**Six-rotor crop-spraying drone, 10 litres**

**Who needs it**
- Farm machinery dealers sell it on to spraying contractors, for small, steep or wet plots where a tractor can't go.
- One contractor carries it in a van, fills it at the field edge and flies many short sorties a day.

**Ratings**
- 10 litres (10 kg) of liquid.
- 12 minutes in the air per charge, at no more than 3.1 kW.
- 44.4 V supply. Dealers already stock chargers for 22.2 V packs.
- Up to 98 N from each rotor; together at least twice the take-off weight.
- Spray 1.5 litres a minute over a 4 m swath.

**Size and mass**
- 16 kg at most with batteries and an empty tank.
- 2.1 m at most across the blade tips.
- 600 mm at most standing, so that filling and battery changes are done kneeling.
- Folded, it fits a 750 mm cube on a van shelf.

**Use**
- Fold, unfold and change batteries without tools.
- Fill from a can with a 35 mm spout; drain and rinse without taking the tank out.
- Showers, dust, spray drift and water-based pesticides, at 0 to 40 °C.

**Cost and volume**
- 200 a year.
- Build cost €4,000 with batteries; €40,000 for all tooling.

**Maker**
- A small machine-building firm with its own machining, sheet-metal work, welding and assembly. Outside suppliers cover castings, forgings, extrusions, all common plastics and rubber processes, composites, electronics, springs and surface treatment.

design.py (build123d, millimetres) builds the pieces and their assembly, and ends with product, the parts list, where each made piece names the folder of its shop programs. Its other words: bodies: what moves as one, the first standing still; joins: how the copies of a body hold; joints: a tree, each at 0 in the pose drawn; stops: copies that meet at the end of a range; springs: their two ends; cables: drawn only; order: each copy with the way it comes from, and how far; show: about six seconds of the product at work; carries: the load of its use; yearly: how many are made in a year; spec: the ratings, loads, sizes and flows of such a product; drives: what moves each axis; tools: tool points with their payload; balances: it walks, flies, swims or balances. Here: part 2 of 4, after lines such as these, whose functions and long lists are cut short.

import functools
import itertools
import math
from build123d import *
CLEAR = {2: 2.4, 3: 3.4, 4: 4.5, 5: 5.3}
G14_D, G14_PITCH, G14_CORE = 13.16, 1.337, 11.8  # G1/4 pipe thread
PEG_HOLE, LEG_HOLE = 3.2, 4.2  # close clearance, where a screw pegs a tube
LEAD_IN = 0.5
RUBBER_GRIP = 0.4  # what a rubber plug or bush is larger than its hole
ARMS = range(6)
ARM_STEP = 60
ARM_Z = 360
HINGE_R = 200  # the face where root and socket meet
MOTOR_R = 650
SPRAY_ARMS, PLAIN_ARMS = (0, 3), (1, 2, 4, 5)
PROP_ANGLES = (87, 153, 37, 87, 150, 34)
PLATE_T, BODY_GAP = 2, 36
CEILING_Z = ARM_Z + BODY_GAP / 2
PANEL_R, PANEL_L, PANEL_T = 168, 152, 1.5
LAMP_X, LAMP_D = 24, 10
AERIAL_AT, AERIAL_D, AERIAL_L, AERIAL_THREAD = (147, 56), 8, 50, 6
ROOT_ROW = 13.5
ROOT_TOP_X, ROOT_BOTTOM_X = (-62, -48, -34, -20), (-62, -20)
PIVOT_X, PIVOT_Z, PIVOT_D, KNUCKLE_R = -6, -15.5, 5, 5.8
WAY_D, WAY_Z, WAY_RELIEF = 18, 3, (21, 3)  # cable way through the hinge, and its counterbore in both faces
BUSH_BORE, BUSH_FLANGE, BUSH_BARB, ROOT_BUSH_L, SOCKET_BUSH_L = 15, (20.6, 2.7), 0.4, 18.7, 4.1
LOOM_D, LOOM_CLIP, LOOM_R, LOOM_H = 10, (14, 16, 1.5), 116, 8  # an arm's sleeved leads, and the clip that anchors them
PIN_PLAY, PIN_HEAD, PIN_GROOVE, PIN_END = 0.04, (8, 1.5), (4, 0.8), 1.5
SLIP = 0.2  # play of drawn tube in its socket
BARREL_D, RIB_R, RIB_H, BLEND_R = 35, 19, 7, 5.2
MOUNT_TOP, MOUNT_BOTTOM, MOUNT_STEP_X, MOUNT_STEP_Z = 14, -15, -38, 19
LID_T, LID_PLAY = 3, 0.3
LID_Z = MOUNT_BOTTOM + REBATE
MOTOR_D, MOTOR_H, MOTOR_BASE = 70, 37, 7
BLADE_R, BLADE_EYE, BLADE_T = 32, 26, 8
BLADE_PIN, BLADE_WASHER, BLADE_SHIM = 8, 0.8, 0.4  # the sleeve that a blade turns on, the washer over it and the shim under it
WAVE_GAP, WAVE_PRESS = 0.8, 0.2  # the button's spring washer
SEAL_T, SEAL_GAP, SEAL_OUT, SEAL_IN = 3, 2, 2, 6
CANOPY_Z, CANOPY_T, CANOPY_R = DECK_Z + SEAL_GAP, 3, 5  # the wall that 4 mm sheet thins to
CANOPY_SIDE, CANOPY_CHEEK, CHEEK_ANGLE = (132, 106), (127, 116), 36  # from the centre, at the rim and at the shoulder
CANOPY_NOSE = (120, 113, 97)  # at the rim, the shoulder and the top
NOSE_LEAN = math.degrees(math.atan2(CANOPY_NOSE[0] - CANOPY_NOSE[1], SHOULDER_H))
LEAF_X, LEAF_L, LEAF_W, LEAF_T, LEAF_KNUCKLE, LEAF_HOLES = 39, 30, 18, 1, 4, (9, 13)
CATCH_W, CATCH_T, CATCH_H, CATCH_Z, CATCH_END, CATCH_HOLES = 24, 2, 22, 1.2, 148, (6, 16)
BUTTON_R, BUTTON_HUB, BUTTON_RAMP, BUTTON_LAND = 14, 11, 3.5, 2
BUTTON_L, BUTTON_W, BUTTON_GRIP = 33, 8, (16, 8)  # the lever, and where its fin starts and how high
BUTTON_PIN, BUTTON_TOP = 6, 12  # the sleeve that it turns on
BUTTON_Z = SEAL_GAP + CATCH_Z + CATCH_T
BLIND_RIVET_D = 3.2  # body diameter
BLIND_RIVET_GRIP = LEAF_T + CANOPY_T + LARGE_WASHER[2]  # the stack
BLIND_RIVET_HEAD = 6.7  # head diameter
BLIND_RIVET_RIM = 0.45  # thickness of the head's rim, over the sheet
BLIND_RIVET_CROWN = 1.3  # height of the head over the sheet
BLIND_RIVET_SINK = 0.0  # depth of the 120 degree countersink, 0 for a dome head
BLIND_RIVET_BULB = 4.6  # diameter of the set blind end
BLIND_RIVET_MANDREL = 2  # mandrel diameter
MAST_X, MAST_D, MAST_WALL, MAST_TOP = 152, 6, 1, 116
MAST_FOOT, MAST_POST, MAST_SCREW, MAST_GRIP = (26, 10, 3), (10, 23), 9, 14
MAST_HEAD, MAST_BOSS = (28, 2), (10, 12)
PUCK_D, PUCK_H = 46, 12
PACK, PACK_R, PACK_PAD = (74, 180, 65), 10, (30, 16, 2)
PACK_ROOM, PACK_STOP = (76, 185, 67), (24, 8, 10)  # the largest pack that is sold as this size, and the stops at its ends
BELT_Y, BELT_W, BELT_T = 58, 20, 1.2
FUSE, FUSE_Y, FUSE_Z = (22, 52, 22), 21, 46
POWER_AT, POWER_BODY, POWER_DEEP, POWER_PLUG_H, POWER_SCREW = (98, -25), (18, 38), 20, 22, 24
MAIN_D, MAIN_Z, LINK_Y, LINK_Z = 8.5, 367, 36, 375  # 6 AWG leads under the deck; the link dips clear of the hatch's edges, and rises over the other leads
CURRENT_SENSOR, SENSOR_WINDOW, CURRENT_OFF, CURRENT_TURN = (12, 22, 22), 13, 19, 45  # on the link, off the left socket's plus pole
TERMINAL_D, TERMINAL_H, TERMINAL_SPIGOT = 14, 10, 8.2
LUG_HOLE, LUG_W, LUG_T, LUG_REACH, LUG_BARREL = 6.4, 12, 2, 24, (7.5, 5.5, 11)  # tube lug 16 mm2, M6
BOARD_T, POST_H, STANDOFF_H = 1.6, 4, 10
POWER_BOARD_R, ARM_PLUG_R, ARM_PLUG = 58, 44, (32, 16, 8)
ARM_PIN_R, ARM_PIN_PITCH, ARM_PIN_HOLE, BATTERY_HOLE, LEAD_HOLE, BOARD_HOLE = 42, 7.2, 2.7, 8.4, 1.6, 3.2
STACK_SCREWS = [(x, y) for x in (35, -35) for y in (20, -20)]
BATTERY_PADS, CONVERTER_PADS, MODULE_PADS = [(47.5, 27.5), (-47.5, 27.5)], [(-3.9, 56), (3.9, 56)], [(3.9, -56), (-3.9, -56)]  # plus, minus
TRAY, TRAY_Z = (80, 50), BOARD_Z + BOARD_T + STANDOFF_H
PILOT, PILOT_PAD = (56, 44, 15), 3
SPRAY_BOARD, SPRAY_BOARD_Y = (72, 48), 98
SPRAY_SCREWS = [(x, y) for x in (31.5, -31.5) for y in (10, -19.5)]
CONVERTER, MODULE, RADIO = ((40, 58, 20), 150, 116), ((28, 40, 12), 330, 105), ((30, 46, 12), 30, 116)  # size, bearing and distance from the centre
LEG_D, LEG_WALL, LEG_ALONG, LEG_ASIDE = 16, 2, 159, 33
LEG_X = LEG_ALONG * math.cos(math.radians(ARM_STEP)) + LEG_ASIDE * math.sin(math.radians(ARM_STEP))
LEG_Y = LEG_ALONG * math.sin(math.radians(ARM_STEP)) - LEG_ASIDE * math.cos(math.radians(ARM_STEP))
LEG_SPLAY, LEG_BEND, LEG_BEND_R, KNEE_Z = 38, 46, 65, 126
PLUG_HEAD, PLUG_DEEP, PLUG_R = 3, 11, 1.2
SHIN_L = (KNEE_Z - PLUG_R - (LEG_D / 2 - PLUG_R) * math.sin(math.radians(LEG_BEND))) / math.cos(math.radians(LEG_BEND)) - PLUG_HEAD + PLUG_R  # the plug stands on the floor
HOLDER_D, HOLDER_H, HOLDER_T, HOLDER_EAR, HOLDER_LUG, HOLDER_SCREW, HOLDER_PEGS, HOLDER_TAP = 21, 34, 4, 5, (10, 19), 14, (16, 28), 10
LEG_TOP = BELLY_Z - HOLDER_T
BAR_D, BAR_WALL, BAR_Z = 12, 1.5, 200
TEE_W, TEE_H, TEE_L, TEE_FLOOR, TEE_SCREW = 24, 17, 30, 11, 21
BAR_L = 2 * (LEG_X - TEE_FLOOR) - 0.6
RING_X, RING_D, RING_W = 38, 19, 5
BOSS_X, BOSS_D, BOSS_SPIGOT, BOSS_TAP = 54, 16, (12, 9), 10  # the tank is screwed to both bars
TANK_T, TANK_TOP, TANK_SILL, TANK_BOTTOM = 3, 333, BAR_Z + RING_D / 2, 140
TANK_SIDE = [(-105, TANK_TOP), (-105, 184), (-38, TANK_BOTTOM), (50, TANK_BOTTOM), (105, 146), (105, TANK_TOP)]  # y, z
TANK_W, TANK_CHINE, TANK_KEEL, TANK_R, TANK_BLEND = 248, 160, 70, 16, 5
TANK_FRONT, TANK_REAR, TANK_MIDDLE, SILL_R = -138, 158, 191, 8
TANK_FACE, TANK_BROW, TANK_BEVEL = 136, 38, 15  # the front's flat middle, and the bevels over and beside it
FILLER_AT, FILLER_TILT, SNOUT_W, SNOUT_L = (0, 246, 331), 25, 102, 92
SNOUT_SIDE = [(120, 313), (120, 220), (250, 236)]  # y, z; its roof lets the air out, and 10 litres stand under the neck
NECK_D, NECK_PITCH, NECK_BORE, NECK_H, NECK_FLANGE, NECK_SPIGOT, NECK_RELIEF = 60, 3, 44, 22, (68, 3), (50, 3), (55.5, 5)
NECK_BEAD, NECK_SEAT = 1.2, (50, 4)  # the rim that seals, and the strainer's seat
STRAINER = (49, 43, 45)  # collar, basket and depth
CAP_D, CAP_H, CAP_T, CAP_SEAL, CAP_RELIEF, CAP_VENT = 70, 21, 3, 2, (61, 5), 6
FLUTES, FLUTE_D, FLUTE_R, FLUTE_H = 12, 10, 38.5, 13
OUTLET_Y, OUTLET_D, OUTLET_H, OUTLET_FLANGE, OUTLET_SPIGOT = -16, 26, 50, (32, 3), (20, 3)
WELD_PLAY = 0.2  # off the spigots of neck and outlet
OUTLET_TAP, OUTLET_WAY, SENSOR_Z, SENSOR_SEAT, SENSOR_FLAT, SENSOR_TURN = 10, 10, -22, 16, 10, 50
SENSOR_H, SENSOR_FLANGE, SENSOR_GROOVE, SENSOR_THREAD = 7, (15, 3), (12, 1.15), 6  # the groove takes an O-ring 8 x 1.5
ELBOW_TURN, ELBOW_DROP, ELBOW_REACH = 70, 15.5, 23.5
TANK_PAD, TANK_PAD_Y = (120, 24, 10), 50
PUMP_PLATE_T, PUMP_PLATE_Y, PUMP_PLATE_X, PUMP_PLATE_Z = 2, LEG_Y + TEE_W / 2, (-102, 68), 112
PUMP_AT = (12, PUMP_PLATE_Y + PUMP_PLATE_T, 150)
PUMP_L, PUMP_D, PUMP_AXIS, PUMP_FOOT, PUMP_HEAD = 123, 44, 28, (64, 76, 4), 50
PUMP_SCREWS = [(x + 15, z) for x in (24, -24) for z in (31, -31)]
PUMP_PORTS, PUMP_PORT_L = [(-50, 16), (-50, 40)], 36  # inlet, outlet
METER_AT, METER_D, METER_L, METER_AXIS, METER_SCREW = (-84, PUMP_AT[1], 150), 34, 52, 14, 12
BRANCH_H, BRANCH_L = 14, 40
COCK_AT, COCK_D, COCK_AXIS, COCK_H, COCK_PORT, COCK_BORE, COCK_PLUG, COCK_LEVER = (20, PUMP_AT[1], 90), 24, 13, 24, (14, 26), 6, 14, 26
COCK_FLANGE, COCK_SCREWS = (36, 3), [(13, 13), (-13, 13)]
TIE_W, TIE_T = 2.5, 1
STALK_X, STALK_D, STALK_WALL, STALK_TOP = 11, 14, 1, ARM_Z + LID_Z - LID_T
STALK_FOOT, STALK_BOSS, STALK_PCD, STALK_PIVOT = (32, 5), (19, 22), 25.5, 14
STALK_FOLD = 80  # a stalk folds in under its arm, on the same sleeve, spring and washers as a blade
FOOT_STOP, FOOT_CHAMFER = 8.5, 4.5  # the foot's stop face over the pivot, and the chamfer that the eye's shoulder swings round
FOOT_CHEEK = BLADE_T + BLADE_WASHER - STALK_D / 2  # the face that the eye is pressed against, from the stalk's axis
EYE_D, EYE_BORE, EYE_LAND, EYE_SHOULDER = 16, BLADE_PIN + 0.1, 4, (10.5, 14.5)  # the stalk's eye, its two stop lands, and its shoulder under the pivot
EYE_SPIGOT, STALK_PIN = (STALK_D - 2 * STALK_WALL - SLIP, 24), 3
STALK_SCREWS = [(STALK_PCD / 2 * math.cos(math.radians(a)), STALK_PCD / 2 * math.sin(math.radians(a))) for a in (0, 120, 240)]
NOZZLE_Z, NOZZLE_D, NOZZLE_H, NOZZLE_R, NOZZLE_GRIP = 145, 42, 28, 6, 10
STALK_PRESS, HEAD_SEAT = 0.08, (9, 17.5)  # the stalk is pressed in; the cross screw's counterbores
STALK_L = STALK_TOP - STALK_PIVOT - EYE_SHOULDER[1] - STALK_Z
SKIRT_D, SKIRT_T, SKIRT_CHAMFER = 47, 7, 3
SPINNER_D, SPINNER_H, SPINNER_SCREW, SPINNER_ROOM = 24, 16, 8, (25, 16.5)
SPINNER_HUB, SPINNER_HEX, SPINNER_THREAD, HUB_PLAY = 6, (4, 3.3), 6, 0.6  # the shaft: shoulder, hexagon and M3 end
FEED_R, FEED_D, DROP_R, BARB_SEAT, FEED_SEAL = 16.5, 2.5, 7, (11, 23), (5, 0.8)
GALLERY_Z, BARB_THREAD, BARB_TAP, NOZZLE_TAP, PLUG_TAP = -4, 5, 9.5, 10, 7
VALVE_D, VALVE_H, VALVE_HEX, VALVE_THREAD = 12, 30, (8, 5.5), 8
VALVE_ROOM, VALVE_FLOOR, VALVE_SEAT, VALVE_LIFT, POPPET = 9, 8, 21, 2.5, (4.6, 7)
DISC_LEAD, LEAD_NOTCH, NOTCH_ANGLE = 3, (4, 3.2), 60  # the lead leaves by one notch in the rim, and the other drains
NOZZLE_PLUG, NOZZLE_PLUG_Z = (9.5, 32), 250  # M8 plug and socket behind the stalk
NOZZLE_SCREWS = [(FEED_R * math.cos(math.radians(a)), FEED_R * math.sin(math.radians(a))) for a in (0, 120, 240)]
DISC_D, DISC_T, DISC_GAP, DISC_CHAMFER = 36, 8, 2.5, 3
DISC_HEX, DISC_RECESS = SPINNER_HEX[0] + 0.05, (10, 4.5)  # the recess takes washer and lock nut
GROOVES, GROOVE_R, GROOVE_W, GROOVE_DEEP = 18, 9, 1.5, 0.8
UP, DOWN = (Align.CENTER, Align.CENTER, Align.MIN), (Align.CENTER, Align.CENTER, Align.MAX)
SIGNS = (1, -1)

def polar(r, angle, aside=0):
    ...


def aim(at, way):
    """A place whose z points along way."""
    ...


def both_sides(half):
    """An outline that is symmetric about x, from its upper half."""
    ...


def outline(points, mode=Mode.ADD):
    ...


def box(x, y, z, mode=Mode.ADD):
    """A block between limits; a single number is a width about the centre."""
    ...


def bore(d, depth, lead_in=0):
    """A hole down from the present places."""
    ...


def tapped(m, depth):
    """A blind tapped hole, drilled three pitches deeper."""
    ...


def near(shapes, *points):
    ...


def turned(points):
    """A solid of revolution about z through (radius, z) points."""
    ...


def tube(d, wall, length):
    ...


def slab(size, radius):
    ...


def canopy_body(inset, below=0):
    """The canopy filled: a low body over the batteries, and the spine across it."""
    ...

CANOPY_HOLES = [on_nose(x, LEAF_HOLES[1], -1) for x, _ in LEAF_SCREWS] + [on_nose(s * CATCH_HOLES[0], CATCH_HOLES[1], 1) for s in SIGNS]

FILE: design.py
def make_canopy():
    with BuildPart() as canopy:
        add(canopy_body(0))
        add(canopy_body(CANOPY_T, 1), mode=Mode.SUBTRACT)
        with Locations(*[place * Pos(0, 0, 1) for place in CANOPY_HOLES]):
            bore(CLEAR[3], 5)
    return canopy.part


def rim_outline(grow):
    side, cheek, nose = CANOPY_SIDE[0] + grow, CANOPY_CHEEK[0] + grow, CANOPY_NOSE[0] + grow
    c, s = polar(1, CHEEK_ANGLE)
    half = [((cheek - nose * s) / c, nose), (side, (cheek - side * c) / s)]
    return both_sides([(-x, y) for x, y in half[::-1]] + half)


def make_canopy_seal():
    with BuildPart() as seal:
        with BuildSketch():
            outline(rim_outline(SEAL_OUT))
            outline(rim_outline(-SEAL_IN), Mode.SUBTRACT)
            with Locations((0, -CANOPY_NOSE[0])):
                Rectangle(2 * LEAF_X + LEAF_L + 2, 20, mode=Mode.SUBTRACT)
        extrude(amount=SEAL_T)
    return seal.part


def make_front_seal():
    return slab((2 * LEAF_X - LEAF_L - 2, SEAL_IN + SEAL_OUT, SEAL_T), 0.5)


def hinge_leaf(side, knuckles):
    """One leaf of a butt hinge along x: the leaf runs along +y, tangent to its knuckles on that side."""
    r = LEAF_KNUCKLE / 2
    with BuildPart() as leaf:
        box(LEAF_L, (r + 0.3, LEAF_W), (side * r, side * (r - LEAF_T)))
        for x, length in knuckles:
            box((x - length / 2, x + length / 2), (0, r + 0.3), (side * r, side * (r - LEAF_T)))
            with Locations(Pos(x, 0, 0) * Rot(0, 90, 0)):
                Cylinder(r, length)
    return leaf.part


def make_fixed_leaf():
    with BuildPart() as leaf:
        add(hinge_leaf(-1, [(s * (LEAF_L / 2 - 5.5), 11) for s in SIGNS]))
        Cylinder(1, LEAF_L, rotation=(0, 90, 0))
        with Locations(*[(s * LEAF_HOLES[0], LEAF_HOLES[1], 0) for s in SIGNS]):
            bore(CLEAR[3], LEAF_KNUCKLE)
    return leaf.part


def make_moving_leaf():
    along = LEAF_HOLES[1] + LEAF_KNUCKLE / 2 * math.tan(math.radians(NOSE_LEAN))
    with BuildPart() as leaf:
        add(hinge_leaf(-1, [(0, LEAF_L - 22.2)]))
        Cylinder(1.03, LEAF_L, rotation=(0, 90, 0), mode=Mode.SUBTRACT)
        with Locations(*[(s * LEAF_HOLES[0], along, 0) for s in SIGNS]):
            bore(CLEAR[3], LEAF_KNUCKLE)
    return leaf.part


CATCH_HEEL = CANOPY_NOSE[0] - CATCH_Z * math.tan(math.radians(NOSE_LEAN))


def make_canopy_catch():
    """An angle on the canopy's rear face; the origin is its sharp outer corner."""
    up, out = Vector(*polar(1, 90 + NOSE_LEAN)), Vector(*polar(CATCH_T, NOSE_LEAN))
    inner = out + up * ((CATCH_T - out.Y) / up.Y)
    foot = CATCH_END - CATCH_HEEL
    with BuildPart() as catch:
        with BuildSketch(Plane.YZ) as side:
            outline([(0, 0), (foot, 0), (foot, CATCH_T), *[(p.X, p.Y) for p in (inner, up * CATCH_H + out, up * CATCH_H)]])
            fillet(near(side.vertices(), inner), CATCH_T)
            fillet(near(side.vertices(), (0, 0, 0)), 2 * CATCH_T)
        extrude(amount=CATCH_W / 2, both=True)
        with Locations(*[Pos(0, -CATCH_HEEL, -CATCH_Z) * place * Pos(0, 0, CATCH_T) for place in CANOPY_HOLES[-2:]]):
            bore(CLEAR[3], CATCH_T)
    return catch.part


def make_turn_button():
    """A half-round cam, as on a sash fastener: half a turn of its lever draws the canopy down on its seal."""
    fin, high = BUTTON_GRIP
    with BuildPart() as button:
        with BuildSketch(Plane.XY.offset(BUTTON_Z)):
            Circle(BUTTON_R)
            Rectangle(2 * BUTTON_R, BUTTON_R, align=(Align.CENTER, Align.MIN), mode=Mode.SUBTRACT)
        extrude(amount=BUTTON_TOP - BUTTON_Z)
        with BuildSketch(Plane.YZ):
            outline([(0, BUTTON_Z), (0, BUTTON_Z + BUTTON_RAMP), (BUTTON_LAND - BUTTON_R, BUTTON_Z)])
        extrude(amount=BUTTON_R, both=True, mode=Mode.SUBTRACT)  # the ramp starts higher than the seal lifts the catch
        for start, low, top in ((0, BUTTON_Z + BUTTON_RAMP - 1, BUTTON_TOP), (fin, BUTTON_TOP, BUTTON_TOP + high)):
            with BuildSketch(Plane.XY.offset(low)):
                with Locations(((start + BUTTON_L) / 2, 0)):
                    SlotOverall(BUTTON_L - start, BUTTON_W)
            extrude(amount=top - low)
        with Locations((0, 0, BUTTON_TOP)):
            Cylinder(BUTTON_HUB / 2, BUTTON_TOP - WAVE_GAP, align=DOWN)
            bore(BUTTON_PIN + 0.3, BUTTON_TOP)
    return button.part


def make_mast_foot():
    with BuildPart() as foot:
        with BuildSketch():
            SlotOverall(*MAST_FOOT[:2])
            with GridLocations(2 * MAST_SCREW, 0, 2, 1):
                Circle(CLEAR[3] / 2, mode=Mode.SUBTRACT)
        extrude(amount=MAST_FOOT[2])
        Cylinder(MAST_POST[0] / 2, MAST_POST[1], align=UP)
        with Locations((0, 0, MAST_POST[1])):
            bore(MAST_D + SLIP, MAST_GRIP, LEAD_IN)
    return foot.part


MAST_Z = MAST_POST[1] - MAST_GRIP
MAST_L = MAST_TOP - MAST_HEAD[1] - 2 - MAST_Z


def make_mast_rod():  # a steel tube rings at 150 Hz, over the rotors' 100
    return tube(MAST_D, MAST_WALL, MAST_L)


def make_mast_head():
    hole, (d, t), (boss, h) = (MAST_D + SLIP) / 2, MAST_HEAD, MAST_BOSS
    return turned([(0, 0), (d / 2, 0), (d / 2, -t), (boss / 2, -t), (boss / 2, -t - h), (hole, -t - h), (hole, -t - 2), (0, -t - 2)])


def make_satellite_receiver():
    with BuildPart() as puck:
        Cylinder(PUCK_D / 2, PUCK_H, align=UP)
        fillet(puck.edges().group_by(Axis.Z)[-1], 6)
        fillet(puck.edges().group_by(Axis.Z)[0], 2)
    return puck.part


# ---------------------------------------------------------------- batteries and electronics

def make_battery():
    with BuildPart() as pack:
        add(slab(PACK, PACK_R))
        fillet(pack.edges().group_by(Axis.Z)[-1], 4)
    return pack.part


def make_battery_pad():
    return slab(PACK_PAD, 4)


def make_battery_stop():
    return slab(PACK_STOP, 2)


def make_fuse():
    with BuildPart() as fuse:
        box((0, FUSE[0]), FUSE[1], FUSE[2])
        fillet(fuse.edges().filter_by(Axis.Y).group_by(Axis.X)[-1], 4)
    return fuse.part


def make_battery_strap():
    height = PLATE_T + PACK_PAD[2] + PACK[2]
    with BuildPart() as strap:
        with BuildSketch(Plane.XZ) as loop:
            for grow, mode in ((BELT_T, Mode.ADD), (0, Mode.SUBTRACT)):
                with BuildSketch(mode=mode) as run:
                    with Locations((0, height / 2)):
                        Rectangle(2 * (PACK[0] + grow), height + 2 * grow)
                    fillet(run.vertices().group_by(Axis.Y)[-1], 4 + grow)
                    fillet(run.vertices().group_by(Axis.Y)[0], 0.5 + grow)
        extrude(amount=BELT_W / 2, both=True)
        box(16, BELT_W + 6, (height + BELT_T, height + BELT_T + 3))  # buckle
    return strap.part


def make_power_socket():
    with BuildPart() as socket:
        add(slab((POWER_BODY[0] + 2, 2 * POWER_SCREW + 8, 3), 3))
        with Locations((0, 0, -POWER_DEEP)):
            add(slab((*POWER_BODY, POWER_DEEP), 2))
        with Locations(*[(0, s * POWER_SCREW, 3) for s in SIGNS]):
            bore(CLEAR[3], 3)
        with Locations((0, 0, -7)):
            add(slab((POWER_BODY[0] - 3, POWER_BODY[1] - 3, 10), 2), mode=Mode.SUBTRACT)
    return socket.part


def make_battery_plug():
    with BuildPart() as plug:
        add(slab((*POWER_BODY, POWER_PLUG_H), 2))
        with Locations((0, 0, -10)):
            add(slab((POWER_BODY[0] - 2.96, POWER_BODY[1] - 2.96, 10), 2.02))  # its sprung contacts grip
    return plug.part


def make_power_terminal():
    r, spigot = TERMINAL_D / 2, TERMINAL_SPIGOT / 2
    return turned([(3, -BOARD_T), (spigot, -BOARD_T), (spigot, 0), (r, 0), (r, TERMINAL_H), (3, TERMINAL_H)])


def make_cable_lug():
    d, hole, length = LUG_BARREL
    with BuildPart() as lug:
        with BuildSketch():
            Circle(LUG_W / 2)
            outline(both_sides([(0, LUG_W / 2), (LUG_W / 2, LUG_W / 2), (LUG_REACH - length + 2, d / 4)]))
            Circle(LUG_HOLE / 2, mode=Mode.SUBTRACT)
        extrude(amount=LUG_T)
        with Locations(aim((LUG_REACH, 0, d / 2 + 0.1), (1, 0, 0))):
            Cylinder(d / 2, length, align=DOWN)
            bore(hole, length - 2.5)
    return lug.part


def make_current_sensor():
    """Hangs under the deck, round the lead between the packs."""
    with BuildPart() as sensor:
        box(*CURRENT_SENSOR[:2], (-CURRENT_SENSOR[2], 0))
        fillet(sensor.edges().filter_by(Axis.X).group_by(Axis.Z)[0], 5)
        with Locations(aim((CURRENT_SENSOR[0] / 2, 0, MAIN_Z - CEILING_Z), (1, 0, 0))):
            bore(SENSOR_WINDOW, CURRENT_SENSOR[0])
    return sensor.part


def make_loom_clip():
    length, wide, t = LOOM_CLIP
    with BuildPart() as clip:
        add(slab(LOOM_CLIP, 2))
        box(length / 2, LOOM_D / 2, (t, LOOM_H))
        with Locations(aim((0, 0, LOOM_H), (1, 0, 0))):
            Cylinder(LOOM_D / 2 + t, length / 2)
            Cylinder(LOOM_D / 2, length, mode=Mode.SUBTRACT)
        box(length, LOOM_D / 2, (LOOM_H, 2 * LOOM_H), Mode.SUBTRACT)  # the loom snaps in from above
    return clip.part


def make_aerial():
    r, stud = AERIAL_D / 2, AERIAL_THREAD / 2
    with BuildPart() as aerial:
        add(turned([(0, 8), (stud, 8), (stud, 0), (r + 0.5, 0), (r + 0.5, -8), (r, -8), (r - 1, -AERIAL_L), (0, -AERIAL_L)]))
        fillet(aerial.edges().filter_by(GeomType.CIRCLE).group_by(Axis.Z)[0], 2)
    return aerial.part


def make_power_board():
    with BuildPart() as board:
        with BuildSketch():
            RegularPolygon(POWER_BOARD_R, 6, major_radius=False, rotation=30)
            for d, places in ((BOARD_HOLE, STACK_SCREWS), (BATTERY_HOLE, BATTERY_PADS), (LEAD_HOLE, CONVERTER_PADS + MODULE_PADS),
                              (ARM_PIN_HOLE, [polar(ARM_PIN_R, ARM_STEP * k, s * ARM_PIN_PITCH / 2) for k in ARMS for s in SIGNS])):
                with Locations(*places):
                    Circle(d / 2, mode=Mode.SUBTRACT)
        extrude(amount=BOARD_T)
    return board.part


def make_spray_board():
    with BuildPart() as board:
        with BuildSketch():
            Rectangle(*SPRAY_BOARD)
            with Locations(*SPRAY_SCREWS):
                Circle(BOARD_HOLE / 2, mode=Mode.SUBTRACT)
        extrude(amount=BOARD_T)
    return board.part


def make_arm_plug():
    with BuildPart() as plug:
        box((0, ARM_PLUG[0]), ARM_PLUG[1], (0, ARM_PLUG[2]))
        chamfer(plug.edges().filter_by(Axis.X).group_by(Axis.Y)[0], 2)  # the key
        for y in (ARM_PIN_PITCH / 2, -ARM_PIN_PITCH / 2):
            with Locations((ARM_PIN_R - ARM_PLUG_R, y, -BOARD_T - 1)):
                Cylinder(1.3, BOARD_T + 6, align=UP)
            box((ARM_PIN_R - ARM_PLUG_R, 0), (y - 1.3, y + 1.3), (3, 5))
    return plug.part


def make_tray():
    with BuildPart() as tray:
        with BuildSketch():
            RectangleRounded(*TRAY, 4)
            with Locations(*STACK_SCREWS):
                Circle(CLEAR[3] / 2, mode=Mode.SUBTRACT)
        extrude(amount=PANEL_T)
    return tray.part


def make_damping_pad():
    return slab((PILOT[0] - 6, PILOT[1] - 6, PILOT_PAD), 3)


def make_flight_controller():
    with BuildPart() as pilot:
        add(slab(PILOT, 4))
        chamfer(pilot.edges().group_by(Axis.Z)[-1], 1)
    return pilot.part


def make_converter():
    with BuildPart() as converter:
        add(slab(CONVERTER[0], 3))
        with Locations((0, 0, CONVERTER[0][2])):
            with GridLocations(5, 0, 7, 1):
                Box(3, CONVERTER[0][1], 4, align=DOWN, mode=Mode.SUBTRACT)
    return converter.part


def make_lamp():
    return turned([(0, 3.1), (2, 2.8), (3.2, 1.8), (6, 1.8), (6, 0), (LAMP_D / 2, 0), (LAMP_D / 2, -22), (0, -22)])


# ---------------------------------------------------------------- landing gear

KNEE_CUT = LEG_BEND_R * math.tan(math.radians(LEG_BEND / 2))
SHIN = Vector(*polar(math.sin(math.radians(LEG_BEND)), LEG_SPLAY), -math.cos(math.radians(LEG_BEND)))
LEG_PEG_WAY = polar(1, ARM_STEP - 90)


def make_right_leg():
    """Hangs from its top at the origin and splays toward +x, +y."""
    knee = Vector(0, 0, KNEE_Z - LEG_TOP)
    with BuildPart() as leg:
        with BuildLine():
            FilletPolyline((0, 0, 0), knee, knee + SHIN * SHIN_L, radius=LEG_BEND_R)
        with BuildSketch():
            Circle(LEG_D / 2)
            Circle(LEG_D / 2 - LEG_WALL, mode=Mode.SUBTRACT)
        sweep()
        with Locations(aim((0, LEG_D / 2, BAR_Z - LEG_TOP), (0, 1, 0))):
            bore(PEG_HOLE, LEG_D)
        with Locations(*[aim((*polar(LEG_D / 2, ARM_STEP - 90), HOLDER_T - z), (*LEG_PEG_WAY, 0)) for z in HOLDER_PEGS]):
            bore(LEG_HOLE, LEG_D / 2)
    return leg.part


def make_left_leg():
    with BuildPart() as leg:
        add(mirror(make_right_leg(), Plane.YZ, mode=Mode.PRIVATE))
    return leg.part


HOLDER_EARS = [(x + HINGE_R - LEG_ALONG, ROOT_ROW - LEG_ASIDE) for x in ROOT_BOTTOM_X]

def make_leg_holder():
    with BuildPart() as holder:
        with BuildSketch() as boss:
            Circle(HOLDER_D / 2)
            Rectangle(*HOLDER_LUG, align=(Align.CENTER, Align.MIN))
            fillet(near(boss.vertices(), *[(s * HOLDER_LUG[0] / 2, HOLDER_D / 2 - 1, 0) for s in SIGNS]), BLEND_R)
        extrude(amount=-HOLDER_H)
        (x, y), r = HOLDER_EARS[1], HOLDER_EAR
        with BuildSketch() as flange:
            outline([(-x - r, y - r), (x + r, y - r), (x + r, y + r), (HOLDER_LUG[0] / 2, HOLDER_LUG[1]), (-HOLDER_LUG[0] / 2, HOLDER_LUG[1]), (-x - r, y + r)])
            fillet(flange.vertices().filter_by(lambda v: v.Y < 0), 4)
            with Locations(*HOLDER_EARS):
                Circle(CLEAR[4] / 2, mode=Mode.SUBTRACT)
        extrude(amount=-HOLDER_T)
        with Locations(aim((0, 0, -HOLDER_H), (0, 0, -1))):
            bore(LEG_D + SLIP, HOLDER_H - HOLDER_T, LEAD_IN)
        with Locations((0, HOLDER_SCREW, 0)):
            tapped(4, HOLDER_TAP)
        with Locations(*[aim((0, HOLDER_LUG[1], -z), (0, 1, 0)) for z in HOLDER_PEGS]):
            bore(4, HOLDER_LUG[1])
    return holder.part


def make_tee():
    with BuildPart() as tee:
        with BuildSketch() as plan:
            Circle(TEE_W / 2)
            Rectangle(TEE_L, TEE_W, align=(Align.MAX, Align.CENTER))
            fillet(plan.vertices().group_by(Axis.X)[0], 2)
        extrude(amount=TEE_H / 2, both=True)
        with Locations((0, 0, TEE_H / 2)):
            bore(LEG_D + SLIP, TEE_H, LEAD_IN)
        with Locations(aim((-TEE_L, 0, 0), (-1, 0, 0))):
            bore(BAR_D + SLIP, TEE_L - TEE_FLOOR, LEAD_IN)
        with Locations(*[aim((x, TEE_W / 2, 0), (0, 1, 0)) for x in (0, -TEE_SCREW)]):
            bore(CLEAR[3], TEE_W / 2)
            bore(3, TEE_W)
    return tee.part


BAR_HOLES = [BAR_L / 2 + s * (LEG_X - TEE_SCREW) for s in SIGNS]
BAR_TANK_HOLES = [BAR_L / 2 + s * BOSS_X for s in SIGNS]


def make_bar():
    with BuildPart() as bar:
        add(tube(BAR_D, BAR_WALL, BAR_L))
        with Locations(*[aim((0, BAR_D / 2, z), (0, 1, 0)) for z in BAR_HOLES]):
            bore(PEG_HOLE, BAR_D)
        with Locations(*[aim((BAR_D / 2, 0, z), (1, 0, 0)) for z in BAR_TANK_HOLES]):
            bore(CLEAR[4], BAR_D)
    return bar.part


def make_tank_ring():
    return tube(RING_D, (RING_D - BAR_D) / 2 + 0.1, RING_W)


def make_leg_plug():
    inner = (LEG_D + RUBBER_GRIP) / 2 - LEG_WALL
    with BuildPart() as plug:
        add(turned([(0, PLUG_HEAD), (LEG_D / 2, PLUG_HEAD), (LEG_D / 2, 0), (inner, 0), (inner, -PLUG_DEEP), (inner - 2, -PLUG_DEEP), (inner - 2, 0), (0, 0)]))
        fillet(plug.edges().filter_by(GeomType.CIRCLE).group_by(Axis.Z)[-1], PLUG_R)
    return plug.part


# ---------------------------------------------------------------- tank and pump

FILLER = Pos(*FILLER_AT) * Rot(-FILLER_TILT, 0, 0)
TANK_BOSSES = [(s * BOSS_X, t * LEG_Y) for s in SIGNS for t in SIGNS]


def creases(solid):
    """The edges at which two faces meet at an angle."""
    faces = {}
    for face in solid.faces():
        for edge in face.edges():
            faces.setdefault(edge, []).append(face)
    return [edge for edge, pair in faces.items() if len(pair) == 2 and edge.length > 0.001 and pair[0].normal_at(edge @ 0.5).get_angle(pair[1].normal_at(edge @ 0.5)) > 3]


@functools.cache
def tank_body(inset):
    """The tank filled: the belly between the legs, the sills that lie on the bars, and the filler's snout."""
    seat = [(FILLER * Pos(0, s * SNOUT_L / 2, 0)).position for s in SIGNS]
    front = [(s * x, z) for s, order in ((1, 1), (-1, -1)) for x, z in [(TANK_KEEL / 2, TANK_BOTTOM - 1), (TANK_W / 2, TANK_CHINE), (TANK_W / 2, TANK_TOP + 50)][::order]]
    sill = [(TANK_FRONT, TANK_TOP), (TANK_FRONT, TANK_SILL), (TANK_REAR, TANK_SILL), (TANK_REAR, TANK_TOP)]
    bevels = [Plane((0, TANK_FRONT, TANK_TOP - TANK_BROW), z_dir=(0, -TANK_BROW, TANK_BEVEL))]
    bevels += [Plane((s * TANK_FACE / 2, TANK_FRONT, 0), z_dir=(s * TANK_BEVEL, (TANK_FACE - TANK_MIDDLE) / 2, 0)) for s in SIGNS]
    bodies = []
    for side, width, radius in ((TANK_SIDE, TANK_W + 10, TANK_R), (sill, TANK_MIDDLE, SILL_R), (SNOUT_SIDE + [(p.Y, p.Z) for p in seat], SNOUT_W, SILL_R)):
        with BuildPart() as block:
            with BuildSketch(Plane.YZ):
                outline(side)
                offset(amount=-radius, kind=Kind.INTERSECTION)
            extrude(amount=width / 2 - radius, both=True)
            if side is TANK_SIDE:
                with BuildSketch(Plane.XZ):
                    outline(front)
                    offset(amount=-radius, kind=Kind.INTERSECTION)
                extrude(amount=TANK_W, both=True, mode=Mode.INTERSECT)
            for plane in bevels * (side is sill):
                split(bisect_by=plane.offset(-radius), keep=Keep.BOTTOM)
            offset(amount=radius - inset, kind=Kind.ARC)
        bodies.append(block.part)
    with BuildPart() as body:
        add(bodies)
        fillet(creases(body.part), TANK_BLEND + inset)
    return body.part


def make_tank():
    with BuildPart() as tank:
        add(tank_body(0))
        add(tank_body(TANK_T), mode=Mode.SUBTRACT)
        with Locations(FILLER * Pos(0, 0, 1)):
            bore(NECK_SPIGOT[0], TANK_T + 2)
        with Locations((0, OUTLET_Y, TANK_BOTTOM + TANK_T + 1)):
            bore(OUTLET_SPIGOT[0], TANK_T + 2)
        with Locations(*[(x, y, TANK_SILL + TANK_T + 1) for x, y in TANK_BOSSES]):
            bore(BOSS_SPIGOT[0], TANK_T + 2)
    return tank.part


BOSS_SEAT = BAR_Z + BAR_D / 2 - TANK_SILL


def make_tank_boss():
    r, (spigot, high), floor = BOSS_D / 2, BOSS_SPIGOT, BOSS_SEAT + BOSS_TAP
    spigot -= WELD_PLAY
    return turned([(2, BOSS_SEAT), (r, BOSS_SEAT), (r, 0), (spigot / 2, 0), (spigot / 2, high), (0, high), (0, floor), (2, floor)])


def make_filler_neck():
    r, hole, (flange, t), (spigot, deep), (relief, wide) = NECK_D / 2, NECK_BORE / 2, NECK_FLANGE, NECK_SPIGOT, NECK_RELIEF
    spigot, (seat, sunk) = spigot - WELD_PLAY, NECK_SEAT
    return turned([(hole, -deep), (spigot / 2, -deep), (spigot / 2, 0), (flange / 2, 0), (flange / 2, t), (relief / 2, t), (relief / 2, t + wide), (r, t + wide),
                   (r, NECK_H - 2), (r - 2, NECK_H), (r - 2 - NECK_BEAD, NECK_H), (seat / 2, NECK_H - 2), (seat / 2, NECK_H - sunk), (hole, NECK_H - sunk)])


CAP_Z = NECK_H + 0.8 * CAP_SEAL  # its ceiling squeezes the seal by a fifth


def make_tank_cap():
    r, (relief, wide), low = CAP_D / 2, CAP_RELIEF, CAP_T - CAP_H
    with BuildPart() as cap:
        add(turned([(CAP_VENT / 2, CAP_T), (r - 2, CAP_T), (r, CAP_T - 2), (r, low), (NECK_D / 2, low), (NECK_D / 2, -wide), (relief / 2, -wide), (relief / 2, 0), (CAP_VENT / 2, 0)]))
        with Locations((0, 0, CAP_T)):
            with PolarLocations(FLUTE_R, FLUTES):
                bore(FLUTE_D, FLUTE_H)  # finger grip
    return cap.part


def make_vent_valve():
    r = (CAP_VENT + RUBBER_GRIP) / 2
    return turned([(0, CAP_T + 1), (r + 1.5, CAP_T + 1), (r + 1.5, CAP_T), (r, CAP_T), (r, 0), (r + 0.6, 0), (r - 0.5, -2), (1, -6), (0, -6)])


def make_cap_seal():
    return washer(NECK_BORE - 2, CAP_RELIEF[0] + 0.4, CAP_SEAL)  # it snaps in behind the thread


OUTLET_CORE_Z = OUTLET_TAP + 4 - OUTLET_H


def make_outlet():
    r, (flange, t), (spigot, high), way = OUTLET_D / 2, OUTLET_FLANGE, OUTLET_SPIGOT, OUTLET_WAY / 2
    spigot -= WELD_PLAY
    with BuildPart() as outlet:
        add(turned([(way, high), (spigot / 2, high), (spigot / 2, 0), (flange / 2, 0), (flange / 2, -t), (r, -t), (r, -OUTLET_H), (G14_D / 2, -OUTLET_H),
                    (G14_D / 2, OUTLET_TAP - OUTLET_H), (G14_CORE / 2, OUTLET_TAP - OUTLET_H), (G14_CORE / 2, OUTLET_CORE_Z), (way, OUTLET_CORE_Z)]))
        with Locations(aim((0, -r, SENSOR_Z), (0, -1, 0))):
            bore(SENSOR_SEAT, r - SENSOR_FLAT)
            bore(8, r)
    return outlet.part


def make_strainer():
    collar, r, deep = STRAINER[0] / 2, STRAINER[1] / 2, STRAINER[2]
    with BuildPart() as strainer:
        add(turned([(r - 1, 2), (collar, 2), (collar, 0), (r, 0), (r - 2, -deep), (0, -deep), (0, 1 - deep), (r - 3, 1 - deep)]))
        with Locations((0, 0, -deep / 2)):
            with PolarLocations(r, 6):
                Box(r / 2, 14, deep - 10, mode=Mode.SUBTRACT)
    return strainer.part


def hexagon(flats, z0, z1):
    with BuildPart() as part:
        with BuildSketch(Plane.XY.offset(z0)):
            RegularPolygon(flats / 2, 6, major_radius=False)
        extrude(amount=z1 - z0)
    return part.part


def make_level_sensor():
    (flange, t), (groove, deep) = SENSOR_FLANGE, SENSOR_GROOVE
    with BuildPart() as sensor:
        add(hexagon(10, t, SENSOR_H))
        add(turned([(0, t), (flange / 2, t), (flange / 2, 0), (groove / 2, 0), (groove / 2, deep), (4, deep), (4, -SENSOR_THREAD), (0, -SENSOR_THREAD - 2.5)]))
    return sensor.part


def make_elbow():
    with BuildPart() as elbow:
        add(hexagon(16, 0, 5.5))
        Cylinder(G14_D / 2, 7, align=DOWN)
        Cylinder(7.5, ELBOW_DROP, align=UP)
        with Locations(aim((0, 0, ELBOW_DROP), (1, 0, 0))):
            Sphere(7.5)
            Cylinder(7.5, ELBOW_REACH - 2.5, align=UP)
            Cylinder(2.8, ELBOW_REACH, align=UP, mode=Mode.SUBTRACT)
        with Locations((0, 0, ELBOW_DROP)):
            bore(5.6, ELBOW_DROP + 7)
    return elbow.part


def make_tank_pad():
    return slab(TANK_PAD, 4)


METER_SCREWS = [(METER_AT[0] + s * METER_SCREW, METER_AT[2] + s * (METER_D / 2 + 3)) for s in SIGNS]
PUMP_HOLES = [(PUMP_AT[0] + x, PUMP_AT[2] + z) for x, z in PUMP_SCREWS]
COCK_HOLES = [(COCK_AT[0] + x, COCK_AT[2] + z) for x, z in COCK_SCREWS]
TEE_HOLES = [(s * (LEG_X - x), BAR_Z) for s in SIGNS for x in (0, TEE_SCREW)]


def make_pump_plate():
    top, low, end, (left, right) = BAR_Z + 8, BAR_Z - 8, LEG_X + 8, PUMP_PLATE_X
    a, b = COCK_AT[0] - COCK_FLANGE[0] / 2 - 2, COCK_AT[0] + COCK_FLANGE[0] / 2 + 2
    tab = [(a, PUMP_PLATE_Z), (a, COCK_AT[2]), (b, COCK_AT[2]), (b, PUMP_PLATE_Z)]
    with BuildPart() as plate:
        with BuildSketch() as plan:
            outline([(-end, top), (-end, low), (left, low), (left, PUMP_PLATE_Z), *tab, (right, PUMP_PLATE_Z), (right, low), (end, low), (end, top)])
            fillet(plan.vertices(), 4)
            with Locations((-33, PUMP_AT[2] + 4)):
                RectangleRounded(52, 62, 8, mode=Mode.SUBTRACT)
            with Locations((PUMP_AT[0] + 15, PUMP_AT[2])):
                RectangleRounded(54, 40, 8, mode=Mode.SUBTRACT)
            for m, places in ((3, TEE_HOLES + METER_SCREWS + COCK_HOLES), (4, PUMP_HOLES)):
                with Locations(*places):
                    Circle(CLEAR[m] / 2, mode=Mode.SUBTRACT)
        extrude(amount=PUMP_PLATE_T)
    return plate.part


def make_pump():
    """Motor along x, foot on y = 0, both ports downward."""
    end = PUMP_L / 2
    with BuildPart() as pump:
        with BuildSketch(Plane.XZ):
            with Locations((15, 0)):
                RectangleRounded(*PUMP_FOOT[:2], 6)
            with Locations(*PUMP_SCREWS):
                Circle(CLEAR[4] / 2, mode=Mode.SUBTRACT)
        extrude(amount=-PUMP_FOOT[2])
        box((-10, 40), (PUMP_FOOT[2], PUMP_AXIS), 20)
        with BuildSketch(Plane.YZ.offset(-end)):
            with Locations((PUMP_AXIS, 0)):
                RectangleRounded(48, 48, 8)
        extrude(amount=PUMP_HEAD)
        with Locations(aim((end, PUMP_AXIS, 0), (1, 0, 0))):
            Cylinder(PUMP_D / 2, PUMP_L - PUMP_HEAD, align=DOWN)
        with Locations(*[(x, y, 0) for x, y in PUMP_PORTS]):
            Cylinder(6.5, PUMP_PORT_L, align=DOWN)
        with Locations(Pos(0, PUMP_AXIS, 0) * Rot(0, 90, 0)):
            add(turned([(0, -40), (13, -40), (13, -24), (2.53, -24), (2.53, -2), (14.5, -2), (14.5, 48), (2.53, 48), (2.53, end), (0, end)]), mode=Mode.SUBTRACT)
    return pump.part


def make_pump_rotor():
    """Armature, shaft and the eccentric that works the diaphragm; along z."""
    with BuildPart() as rotor:
        add(turned([(0, -38), (2.5, -38), (2.5, -1.9), (14, -1.9), (14, 47.9), (2.5, 47.9), (2.5, PUMP_L / 2 - 1), (0, PUMP_L / 2 - 1)]))
        with Locations((1.5, 0, -32)):
            Cylinder(9.5, 7)
    return rotor.part


def make_flowmeter():
    with BuildPart() as meter:
        with BuildSketch(Plane.XZ):
            RectangleRounded(METER_D, METER_L, 4)
            with Locations(*[(x - METER_AT[0], z - METER_AT[2]) for x, z in METER_SCREWS]):
                Circle(CLEAR[3] / 2, mode=Mode.SUBTRACT)
        extrude(amount=-3)
        with Locations(aim((0, 3, 0), (0, 1, 0))):
            Cylinder(METER_D / 2 - 1, 24, align=UP)
        with Locations((0, METER_AXIS, 0)):
            Cylinder(8.5, METER_L)
        with Locations((0, METER_AXIS, METER_L / 2)):
            bore(G14_D, 9)
            bore(5, METER_L)
    return meter.part


def make_drain_cock():
    """Foot on y = 0; the tank's port looks along +x, the pump's along -x and the drain down."""
    (wide, t), (port, reach) = COCK_FLANGE, COCK_PORT
    with BuildPart() as cock:
        with BuildSketch(Plane.XZ):
            with Locations((0, (wide - COCK_D) / 4)):
                RectangleRounded(wide, (wide + COCK_D) / 2, 4)
            with Locations(*COCK_SCREWS):
                Circle(CLEAR[3] / 2, mode=Mode.SUBTRACT)
        extrude(amount=-t)
        with Locations(aim((0, COCK_H, 0), (0, 1, 0))):
            Cylinder(COCK_D / 2, COCK_H - t, align=DOWN)
        with Locations(*[aim((0, COCK_AXIS, 0), way) for way in ((1, 0, 0), (-1, 0, 0), (0, 0, -1))]):
            Cylinder(port / 2, reach, align=UP)
            Cylinder(COCK_BORE / 2, reach, align=UP, mode=Mode.SUBTRACT)
        with Locations(aim((0, COCK_H, 0), (0, 1, 0))):
            bore(COCK_PLUG, COCK_H - t - 1)
    return cock.part


def make_cock_lever():
    """Its plug has a T-way: through to the pump as drawn, a quarter turn drains the tank, and a quarter turn back shuts it."""
    with BuildPart() as lever:
        with Locations(aim((0, COCK_H + 5, 0), (0, 1, 0))):
            Cylinder(COCK_PLUG / 2 - 0.02, COCK_H + 4 - COCK_FLANGE[1], align=DOWN)
        box((0, COCK_LEVER), (COCK_H + 0.5, COCK_H + 5), 6)
        with Locations(*[aim((0, COCK_AXIS, 0), way) for way in ((1, 0, 0), (-1, 0, 0), (0, 0, 1))]):
            Cylinder(COCK_BORE / 2, COCK_PLUG, align=UP, mode=Mode.SUBTRACT)
    return lever.part


def make_branch_tee():
    with BuildPart() as branch:
        add(hexagon(14, 0, 5))
        Cylinder(G14_D / 2, 7, align=DOWN)
        Cylinder(6, BRANCH_H, align=UP)
        with Locations(aim((0, 0, BRANCH_H), (1, 0, 0))):
            Cylinder(6.5, BRANCH_L)
            Cylinder(2, BRANCH_L, mode=Mode.SUBTRACT)
        with Locations((0, 0, BRANCH_H)):
            bore(4, BRANCH_H + 7)
    return branch.part


# ---------------------------------------------------------------- nozzles

def make_stalk_foot():
    (flange, t), (boss, h) = STALK_FOOT, STALK_BOSS
    with BuildPart() as foot:
        add(turned([(0, 0), (flange / 2, 0), (flange / 2, -t), (boss / 2, -t), (boss / 2, FOOT_CHAMFER - h), (boss / 2 - FOOT_CHAMFER, -h), (0, -h)]))
        box(flange, (-boss, FOOT_CHEEK), (-h, FOOT_STOP - STALK_PIVOT), Mode.SUBTRACT)  # room for the eye
        with Locations(*STALK_SCREWS):
            bore(3, t)
        with Locations(aim((0, FOOT_CHEEK, -STALK_PIVOT), (0, -1, 0))):
            bore(5, boss / 2)
    return foot.part


EYE_END, EYE_PIN_Z = -EYE_SHOULDER[1] - EYE_SPIGOT[1], -EYE_SHOULDER[1] - EYE_SPIGOT[1] / 2


def make_stalk_eye():
    """Turns about y. One land meets the foot when the stalk hangs plumb, the other when it is folded."""
    r, spigot, (neck, seat) = EYE_D / 2, EYE_SPIGOT[0] / 2, EYE_SHOULDER
    heel = Vector(r - EYE_LAND, FOOT_STOP)
    land = [(r, FOOT_STOP), (heel.X, heel.Y), polar(r, math.degrees(math.atan2(heel.Y, heel.X) + math.acos(r / heel.length)))]
    with BuildPart() as eye:
        with BuildSketch(Plane.XZ):
            Circle(r)
            outline([(-r, -seat), (r, -seat), *land, *[polar(-x, STALK_FOLD, z) for x, z in land[::-1]]])
        extrude(amount=STALK_D / 2, both=True)
        box(2 * EYE_D, (FOOT_CHEEK - BLADE_WASHER, STALK_D), (-neck, EYE_D), Mode.SUBTRACT)
        add(turned([(0, -seat), (spigot, -seat), (spigot, EYE_END + LEAD_IN), (spigot - LEAD_IN, EYE_END), (0, EYE_END)]))
        with Locations(aim((0, -STALK_D / 2, 0), (0, -1, 0))):
            bore(EYE_BORE, BLADE_T, LEAD_IN)
        with Locations(aim((0, spigot, EYE_PIN_Z), (0, 1, 0))):
            bore(STALK_PIN - 0.02, STALK_D)  # press fit for the dowel
    return eye.part


STALK_HOLES = (NOZZLE_GRIP / 2, STALK_L - EYE_SPIGOT[1] / 2)


def make_stalk():
    with BuildPart() as stalk:
        add(tube(STALK_D, STALK_WALL, STALK_L))
        with Locations(*[aim((0, STALK_D / 2, z), (0, 1, 0)) for z in STALK_HOLES]):
            bore(PEG_HOLE, STALK_D)
    return stalk.part


HEAD_SCREW_Z = NOZZLE_H - NOZZLE_GRIP / 2


def make_nozzle_housing():
    with BuildPart() as housing:
        Cylinder(NOZZLE_D / 2, NOZZLE_H, align=UP)
        fillet(housing.edges().group_by(Axis.Z)[-1], NOZZLE_R)
        with Locations((0, 0, NOZZLE_H)):
            bore(STALK_D - STALK_PRESS, NOZZLE_GRIP, LEAD_IN)
        with Locations(aim((0, 0, 0), (0, 0, -1))):
            bore(*SPINNER_ROOM, LEAD_IN)
        box((-NOZZLE_D / 2, BARB_SEAT[0] / 2 - FEED_R), NOZZLE_D, (BARB_SEAT[1], NOZZLE_H), Mode.SUBTRACT)  # the valve's seat
        with Locations((-FEED_R, 0, BARB_SEAT[1])):
            bore(FEED_D, NOZZLE_H)
            tapped(5, BARB_TAP)
        with BuildSketch():
            with Locations(*[Rot(0, 0, s * NOTCH_ANGLE) for s in SIGNS]):
                Rectangle(NOZZLE_D, LEAD_NOTCH[0], align=(Align.MIN, Align.CENTER))
        extrude(amount=LEAD_NOTCH[1], mode=Mode.SUBTRACT)
        with Locations(*[aim((x, y, 0), (0, 0, -1)) for x, y in NOZZLE_SCREWS]):
            tapped(3, NOZZLE_TAP)
        with Locations(*[aim((0, s * NOZZLE_D / 2, HEAD_SCREW_Z), (0, s, 0)) for s in SIGNS]):
            bore(PEG_HOLE, NOZZLE_D / 2)
            bore(HEAD_SEAT[0], NOZZLE_D / 2 - HEAD_SEAT[1])
    return housing.part


def make_nozzle_base():
    """The liquid that runs through it cools the motor."""
    r, hole = SKIRT_D / 2, (SPINNER_HUB + HUB_PLAY) / 2
    with BuildPart() as base:
        add(turned([(hole, 0), (NOZZLE_D / 2, 0), (r, -SKIRT_CHAMFER), (r, -SKIRT_T), (hole, -SKIRT_T)]))
        with Locations(*NOZZLE_SCREWS):
            bore(CLEAR[3], SKIRT_T)
        with Locations(*[(0, s * SPINNER_SCREW) for s in SIGNS]):
            bore(CLEAR[2], SKIRT_T)
        with Locations((-FEED_R, 0)):  # the liquid goes down, inward and down again to the disc's middle
            bore(*FEED_SEAL)
            bore(FEED_D, -GALLERY_Z)
        with Locations(aim((-r, 0, GALLERY_Z), (-1, 0, 0))):
            bore(FEED_D, r - DROP_R + FEED_D / 2)
            bore(3, PLUG_TAP)
        with Locations(aim((FEED_D / 2 - DROP_R, 0, GALLERY_Z), (1, 0, 0))):
            Cone(FEED_D / 2, 0, 0.3 * FEED_D, align=UP, mode=Mode.SUBTRACT)  # the drill's point
        with Locations(aim((-DROP_R, 0, -SKIRT_T), (0, 0, -1))):
            bore(FEED_D, SKIRT_T + GALLERY_Z)
    return base.part


DISC_Z = -SKIRT_T - DISC_GAP


def make_spray_disc():
    r, (recess, deep) = DISC_D / 2, DISC_RECESS
    with BuildPart() as disc:
        add(turned([(0, 0), (r, 0), (r, DISC_CHAMFER - DISC_T), (r - DISC_CHAMFER, -DISC_T), (recess / 2, -DISC_T), (recess / 2, deep - DISC_T), (0, deep - DISC_T)]))
        add(hexagon(DISC_HEX, -DISC_T, 0), mode=Mode.SUBTRACT)
        with BuildSketch():
            with PolarLocations((GROOVE_R + r + 2) / 2, GROOVES):
                SlotCenterToCenter(r + 2 - GROOVE_R, GROOVE_W)
        extrude(amount=-GROOVE_DEEP, mode=Mode.SUBTRACT)
    return disc.part


def make_disc_motor():
    with BuildPart() as motor:
        add(turned([(SPINNER_HUB / 2 + 0.03, 0), (SPINNER_D / 2, 0), (SPINNER_D / 2, SPINNER_H), (0, SPINNER_H), (0, SPINNER_H - 2), (5.6, SPINNER_H - 2), (5.6, 3), (SPINNER_HUB / 2 + 0.03, 3)]))
        with Locations(*[aim((0, s * SPINNER_SCREW, 0), (0, 0, -1)) for s in SIGNS]):
            bore(2, 4)
    return motor.part


def make_disc_rotor():
    hub, (flats, high) = SPINNER_HUB / 2, SPINNER_HEX
    with BuildPart() as rotor:
        add(turned([(0, DISC_Z), (hub, DISC_Z), (hub, 3.05), (5.3, 3.05), (5.3, SPINNER_H - 2.05), (0, SPINNER_H - 2.05)]))
        add(hexagon(flats, DISC_Z - high, DISC_Z))
        with Locations((0, 0, DISC_Z - high)):
            Cylinder(1.5, SPINNER_THREAD, align=DOWN)
    return rotor.part


def make_drip_valve():
    (flats, neck), r, room, way = VALVE_HEX, VALVE_D / 2, VALVE_ROOM / 2, FEED_D / 2
    port = VALVE_H - BARB_THREAD - 1.5
    with BuildPart() as valve:
        add(hexagon(flats, 0, neck))
        Cylinder(way, neck, align=UP, mode=Mode.SUBTRACT)
        add(turned([(way, -VALVE_THREAD), (2.5, -VALVE_THREAD), (2.5, neck), (r, neck), (r, VALVE_H - 1.5), (r - 1.5, VALVE_H), (2.5, VALVE_H), (2.5, port), (1.5, port),
                    (1.5, VALVE_SEAT), (room, VALVE_SEAT), (room, VALVE_FLOOR), (way, VALVE_FLOOR)]))
    return valve.part


def make_valve_poppet():
    (d, high), foot = POPPET, VALVE_FLOOR + VALVE_LIFT
    with BuildPart() as poppet:
        with BuildSketch(Plane.XY.offset(foot)):
            with PolarLocations(VALVE_ROOM / 2, 3):
                Rectangle(VALVE_ROOM / 2 - 1.6, 1, align=(Align.MAX, Align.CENTER))
            Circle(VALVE_ROOM / 2 - 0.05, mode=Mode.INTERSECT)
        extrude(amount=VALVE_SEAT - 2 - foot)  # guide fins
        with Locations((0, 0, VALVE_SEAT)):
            Cylinder(d / 2, high, align=DOWN)
    return poppet.part


def make_nozzle_plug():
    r, length = NOZZLE_PLUG[0] / 2, NOZZLE_PLUG[1]
    return turned([(0, 6), (4, 6), (4, 0), (r, 0), (r, 10 - length), (2.5, -length), (0, -length)])


def make_nozzle_socket():
    r, length = NOZZLE_PLUG[0] / 2, NOZZLE_PLUG[1]
    return turned([(0, 7), (4, 7), (4, 0), (r, 0), (r, length - 10), (2.5, length), (0, length)])


BARB_H, CLIP_AT = 18, 4


def make_barb():
    with BuildPart() as barb:
        add(hexagon(8, 0, 4))
        add(turned([(0, -BARB_THREAD), (2.5, -BARB_THREAD), (2.5, 0), (2, 4), (2, 8), (2.4, 8), (2, 13), (2.4, 13), (1.9, BARB_H), (0, BARB_H)]))
        with Locations((0, 0, BARB_H)):
            bore(FEED_D, BARB_H + BARB_THREAD)
    return barb.part


def make_hose_clip():
    """A ferrule, crimped on the hose and by its lip on the barb's neck."""
    return turned([(2, 0), (3.4, 0), (3.4, 8), (3, 8), (3, 1), (2, 1)])


def make_cable_tie(d, *beside):
    """Drawn tight round a tube and what lies beside it, each as (x, y, diameter); the head stands at +x."""
    rounds = [(0, 0, d), *beside]
    with BuildPart() as tie:
        with BuildSketch():
            for grow, mode in ((TIE_T, Mode.ADD), (0, Mode.SUBTRACT)):
                with BuildSketch(mode=mode):
                    for (x0, y0, d0), (x1, y1, d1) in itertools.combinations(rounds, 2):
                        along, spread = math.degrees(math.atan2(y1 - y0, x1 - x0)), math.degrees(math.acos((d0 - d1) / 2 / math.dist((x0, y0), (x1, y1))))
                        outline([(x + u, y + v) for x, y, size, s in ((x0, y0, d0, 1), (x1, y1, d1, 1), (x1, y1, d1, -1), (x0, y0, d0, -1)) for u, v in [polar(size / 2 + grow, along + s * spread)]])
                    for x, y, size in rounds:
                        with Locations((x, y)):
                            Circle(size / 2 + grow)
        extrude(amount=TIE_W / 2, both=True)
        box((d / 2 + TIE_T / 2, d / 2 + 4.5), 4.5, TIE_W + 2)
    return tie.part


# ---------------------------------------------------------------- standard parts

@functools.cache
def screw(standard, m, length):
    head, high, key = {"ISO7380": (1.9 * m, 0.55 * m, 0.65 * m), "ISO4762": ({2: 3.8, 3: 5.5, 4: 7, 5: 8.5, 6: 10}[m], m, 0.8 * m), "ISO7045": (2 * m, 0.8 * m, 0.6 * m)}[standard]
    with BuildPart() as part:
        with BuildSketch(Plane.XZ):
            with BuildLine():
                Polyline((0.45 * head if standard == "ISO4762" else 0.62 * key, high), (0, high), (0, -length), (m / 2, -length), (m / 2, 0), (head / 2, 0), (head / 2, (0.9 if standard == "ISO4762" else 0.15) * high))
                if standard == "ISO4762":
                    Line((head / 2, 0.9 * high), (0.45 * head, high))
                else:
                    RadiusArc((head / 2, 0.15 * high), (0.62 * key, high), -0.6 * head)
            make_face()
        revolve(axis=Axis.Z)
        add(hexagon(key, 0.4 * high, high), mode=Mode.SUBTRACT)
    return part.part


@functools.cache
def set_screw(m, length):
    with BuildPart() as part:
        Cylinder(m / 2, length, align=DOWN)
        add(hexagon(m / 2, -1.5, 0), mode=Mode.SUBTRACT)
    return part.part


def make_sunk_screw():
    with BuildPart() as part:
        add(turned([(0, 0), (3.36, 0), (1.5, -1.86), (1.5, -8), (0, -8)]))
        add(hexagon(2, -1.1, 0), mode=Mode.SUBTRACT)
    return part.part


@functools.cache
def nut(m, flats, high, collar=0):
    with BuildPart() as part:
        add(hexagon(flats, 0, high))
        if collar:
            Cylinder(0.47 * flats, collar, align=UP)
        Cylinder(m / 2, 40, mode=Mode.SUBTRACT)
    return part.part


def washer(hole, d, t):
    return tube(d, (d - hole) / 2, t)


def spring_washer(hole, d):
    with BuildPart() as part:
        with Locations((0, 0, -WAVE_PRESS)):
            add(washer(hole, d, WAVE_GAP + WAVE_PRESS))
    return part.part


def cable_bush(length):
    """Slit on top, to go over the loom; its flange lies in the counterbore, and its barb behind the wall."""
    hole, r, (flange, t) = BUSH_BORE / 2, WAY_D / 2, BUSH_FLANGE
    with BuildPart() as bush:
        add(turned([(hole, t), (flange / 2, t), (flange / 2, 0), (r - 0.02, 0), (r - 0.02, -length), (r + BUSH_BARB, -length), (r - 0.3, -length - 2), (hole, -length - 2)]))
        fillet(near(bush.edges().filter_by(GeomType.CIRCLE), (hole, 0, t)), 2.5)
        box((-flange, 0), 3, (-length - 2, t), Mode.SUBTRACT)
    return bush.part


def make_e_clip():
    with BuildPart() as clip:
        add(washer(PIN_GROOVE[0], 9, 0.7))
        box((0, 5), 3.4, (0, 0.7), Mode.SUBTRACT)
    return clip.part


def make_dowel(d, length):
    r = d / 2
    return turned([(0, 0), (r - 0.3, 0), (r, 0.3), (r, length - 0.3), (r - 0.3, length), (0, length)])


def grommet(hole, way, t):
    r, lip = hole / 2, hole / 2 + 1
    return turned([(way / 2, 2), (lip - 0.7, 2), (lip, 1.3), (lip, 0), (r, 0), (r, -t), (lip, -t), (lip, -t - 1.3), (lip - 0.7, -t - 2), (way / 2, -t - 2)])


def make_blind_rivet_body():
    bore, back = BLIND_RIVET_MANDREL / 2, -BLIND_RIVET_GRIP
    with BuildPart() as body:
        with BuildSketch(Plane.XZ):
            with BuildLine():
                Polyline((BLIND_RIVET_HEAD / 2, BLIND_RIVET_RIM), (BLIND_RIVET_HEAD / 2, 0), (BLIND_RIVET_D / 2, -BLIND_RIVET_SINK), (BLIND_RIVET_D / 2, back))
                Spline((BLIND_RIVET_D / 2, back), (BLIND_RIVET_BULB / 2, back - 0.4 * BLIND_RIVET_D), (0.54 * BLIND_RIVET_D, back - BLIND_RIVET_D), tangents=((1, 0), (-0.2, -1)))  # swollen by the mandrel
                Polyline((0.54 * BLIND_RIVET_D, back - BLIND_RIVET_D), (bore, back - BLIND_RIVET_D), (bore, BLIND_RIVET_CROWN))
                ThreePointArc((bore, BLIND_RIVET_CROWN), (0.32 * BLIND_RIVET_HEAD, BLIND_RIVET_RIM + 0.72 * (BLIND_RIVET_CROWN - BLIND_RIVET_RIM)), (BLIND_RIVET_HEAD / 2, BLIND_RIVET_RIM))
            make_face()
        revolve(axis=Axis.Z)
    return body.part

def make_blind_rivet_mandrel():
    top, tail = 0.3 * BLIND_RIVET_CROWN, -BLIND_RIVET_GRIP - BLIND_RIVET_D
    with BuildPart() as mandrel:
        with Locations((0, 0, (top + tail) / 2)):
            Cylinder(BLIND_RIVET_MANDREL / 2, top - tail)  # broken off inside the head
        with Locations((0, 0, tail - 0.2 * BLIND_RIVET_D)):
            Cylinder(0.46 * BLIND_RIVET_D, 0.4 * BLIND_RIVET_D)
        fillet(mandrel.edges().group_by(Axis.Z)[0], 0.25 * BLIND_RIVET_D)
    return mandrel.part


def make_o_ring(hole, cord):
    with BuildPart() as ring:
        Torus((hole + cord) / 2, cord / 2)
    return ring.part


# ---------------------------------------------------------------- places

FLIP, ALONG_X, FACE_Y, FACE_FRONT = Rot(180, 0, 0), Rot(0, 90, 0), Rot(-90, 0, 0), Rot(90, 0, 0)
ARM = [Pos(0, 0, ARM_Z) * Rot(0, 0, ARM_STEP * k) for k in ARMS]
HINGE = [arm * Pos(HINGE_R, 0, 0) for arm in ARM]
MOUNT = [arm * Pos(MOTOR_R, 0, 0) for arm in ARM]
MOTOR = [mount * Pos(0, 0, MOUNT_TOP) for mount in MOUNT]
ROTOR = [MOTOR[k] * Rot(0, 0, PROP_ANGLES[k] - ARM_STEP * k) for k in ARMS]
YOKE = [rotor * Pos(0, 0, MOTOR_H) for rotor in ROTOR]
WING = [yoke * Rot(0, 0, turn) * Pos(BLADE_R, 0, 0) for yoke in YOKE for turn in (0, 180)]
PIVOT = [hinge * Pos(PIVOT_X, 0, PIVOT_Z) * FACE_Y for hinge in HINGE]
LID = [mount * Pos(0, 0, LID_Z - LID_T) for mount in MOUNT]
STALK = [Rot(0, 0, ARM_STEP * k) * Pos(MOTOR_R + STALK_X, 0, 0) for k in SPRAY_ARMS]
EYE = [stalk * Pos(0, 0, STALK_TOP - STALK_PIVOT) for stalk in STALK]
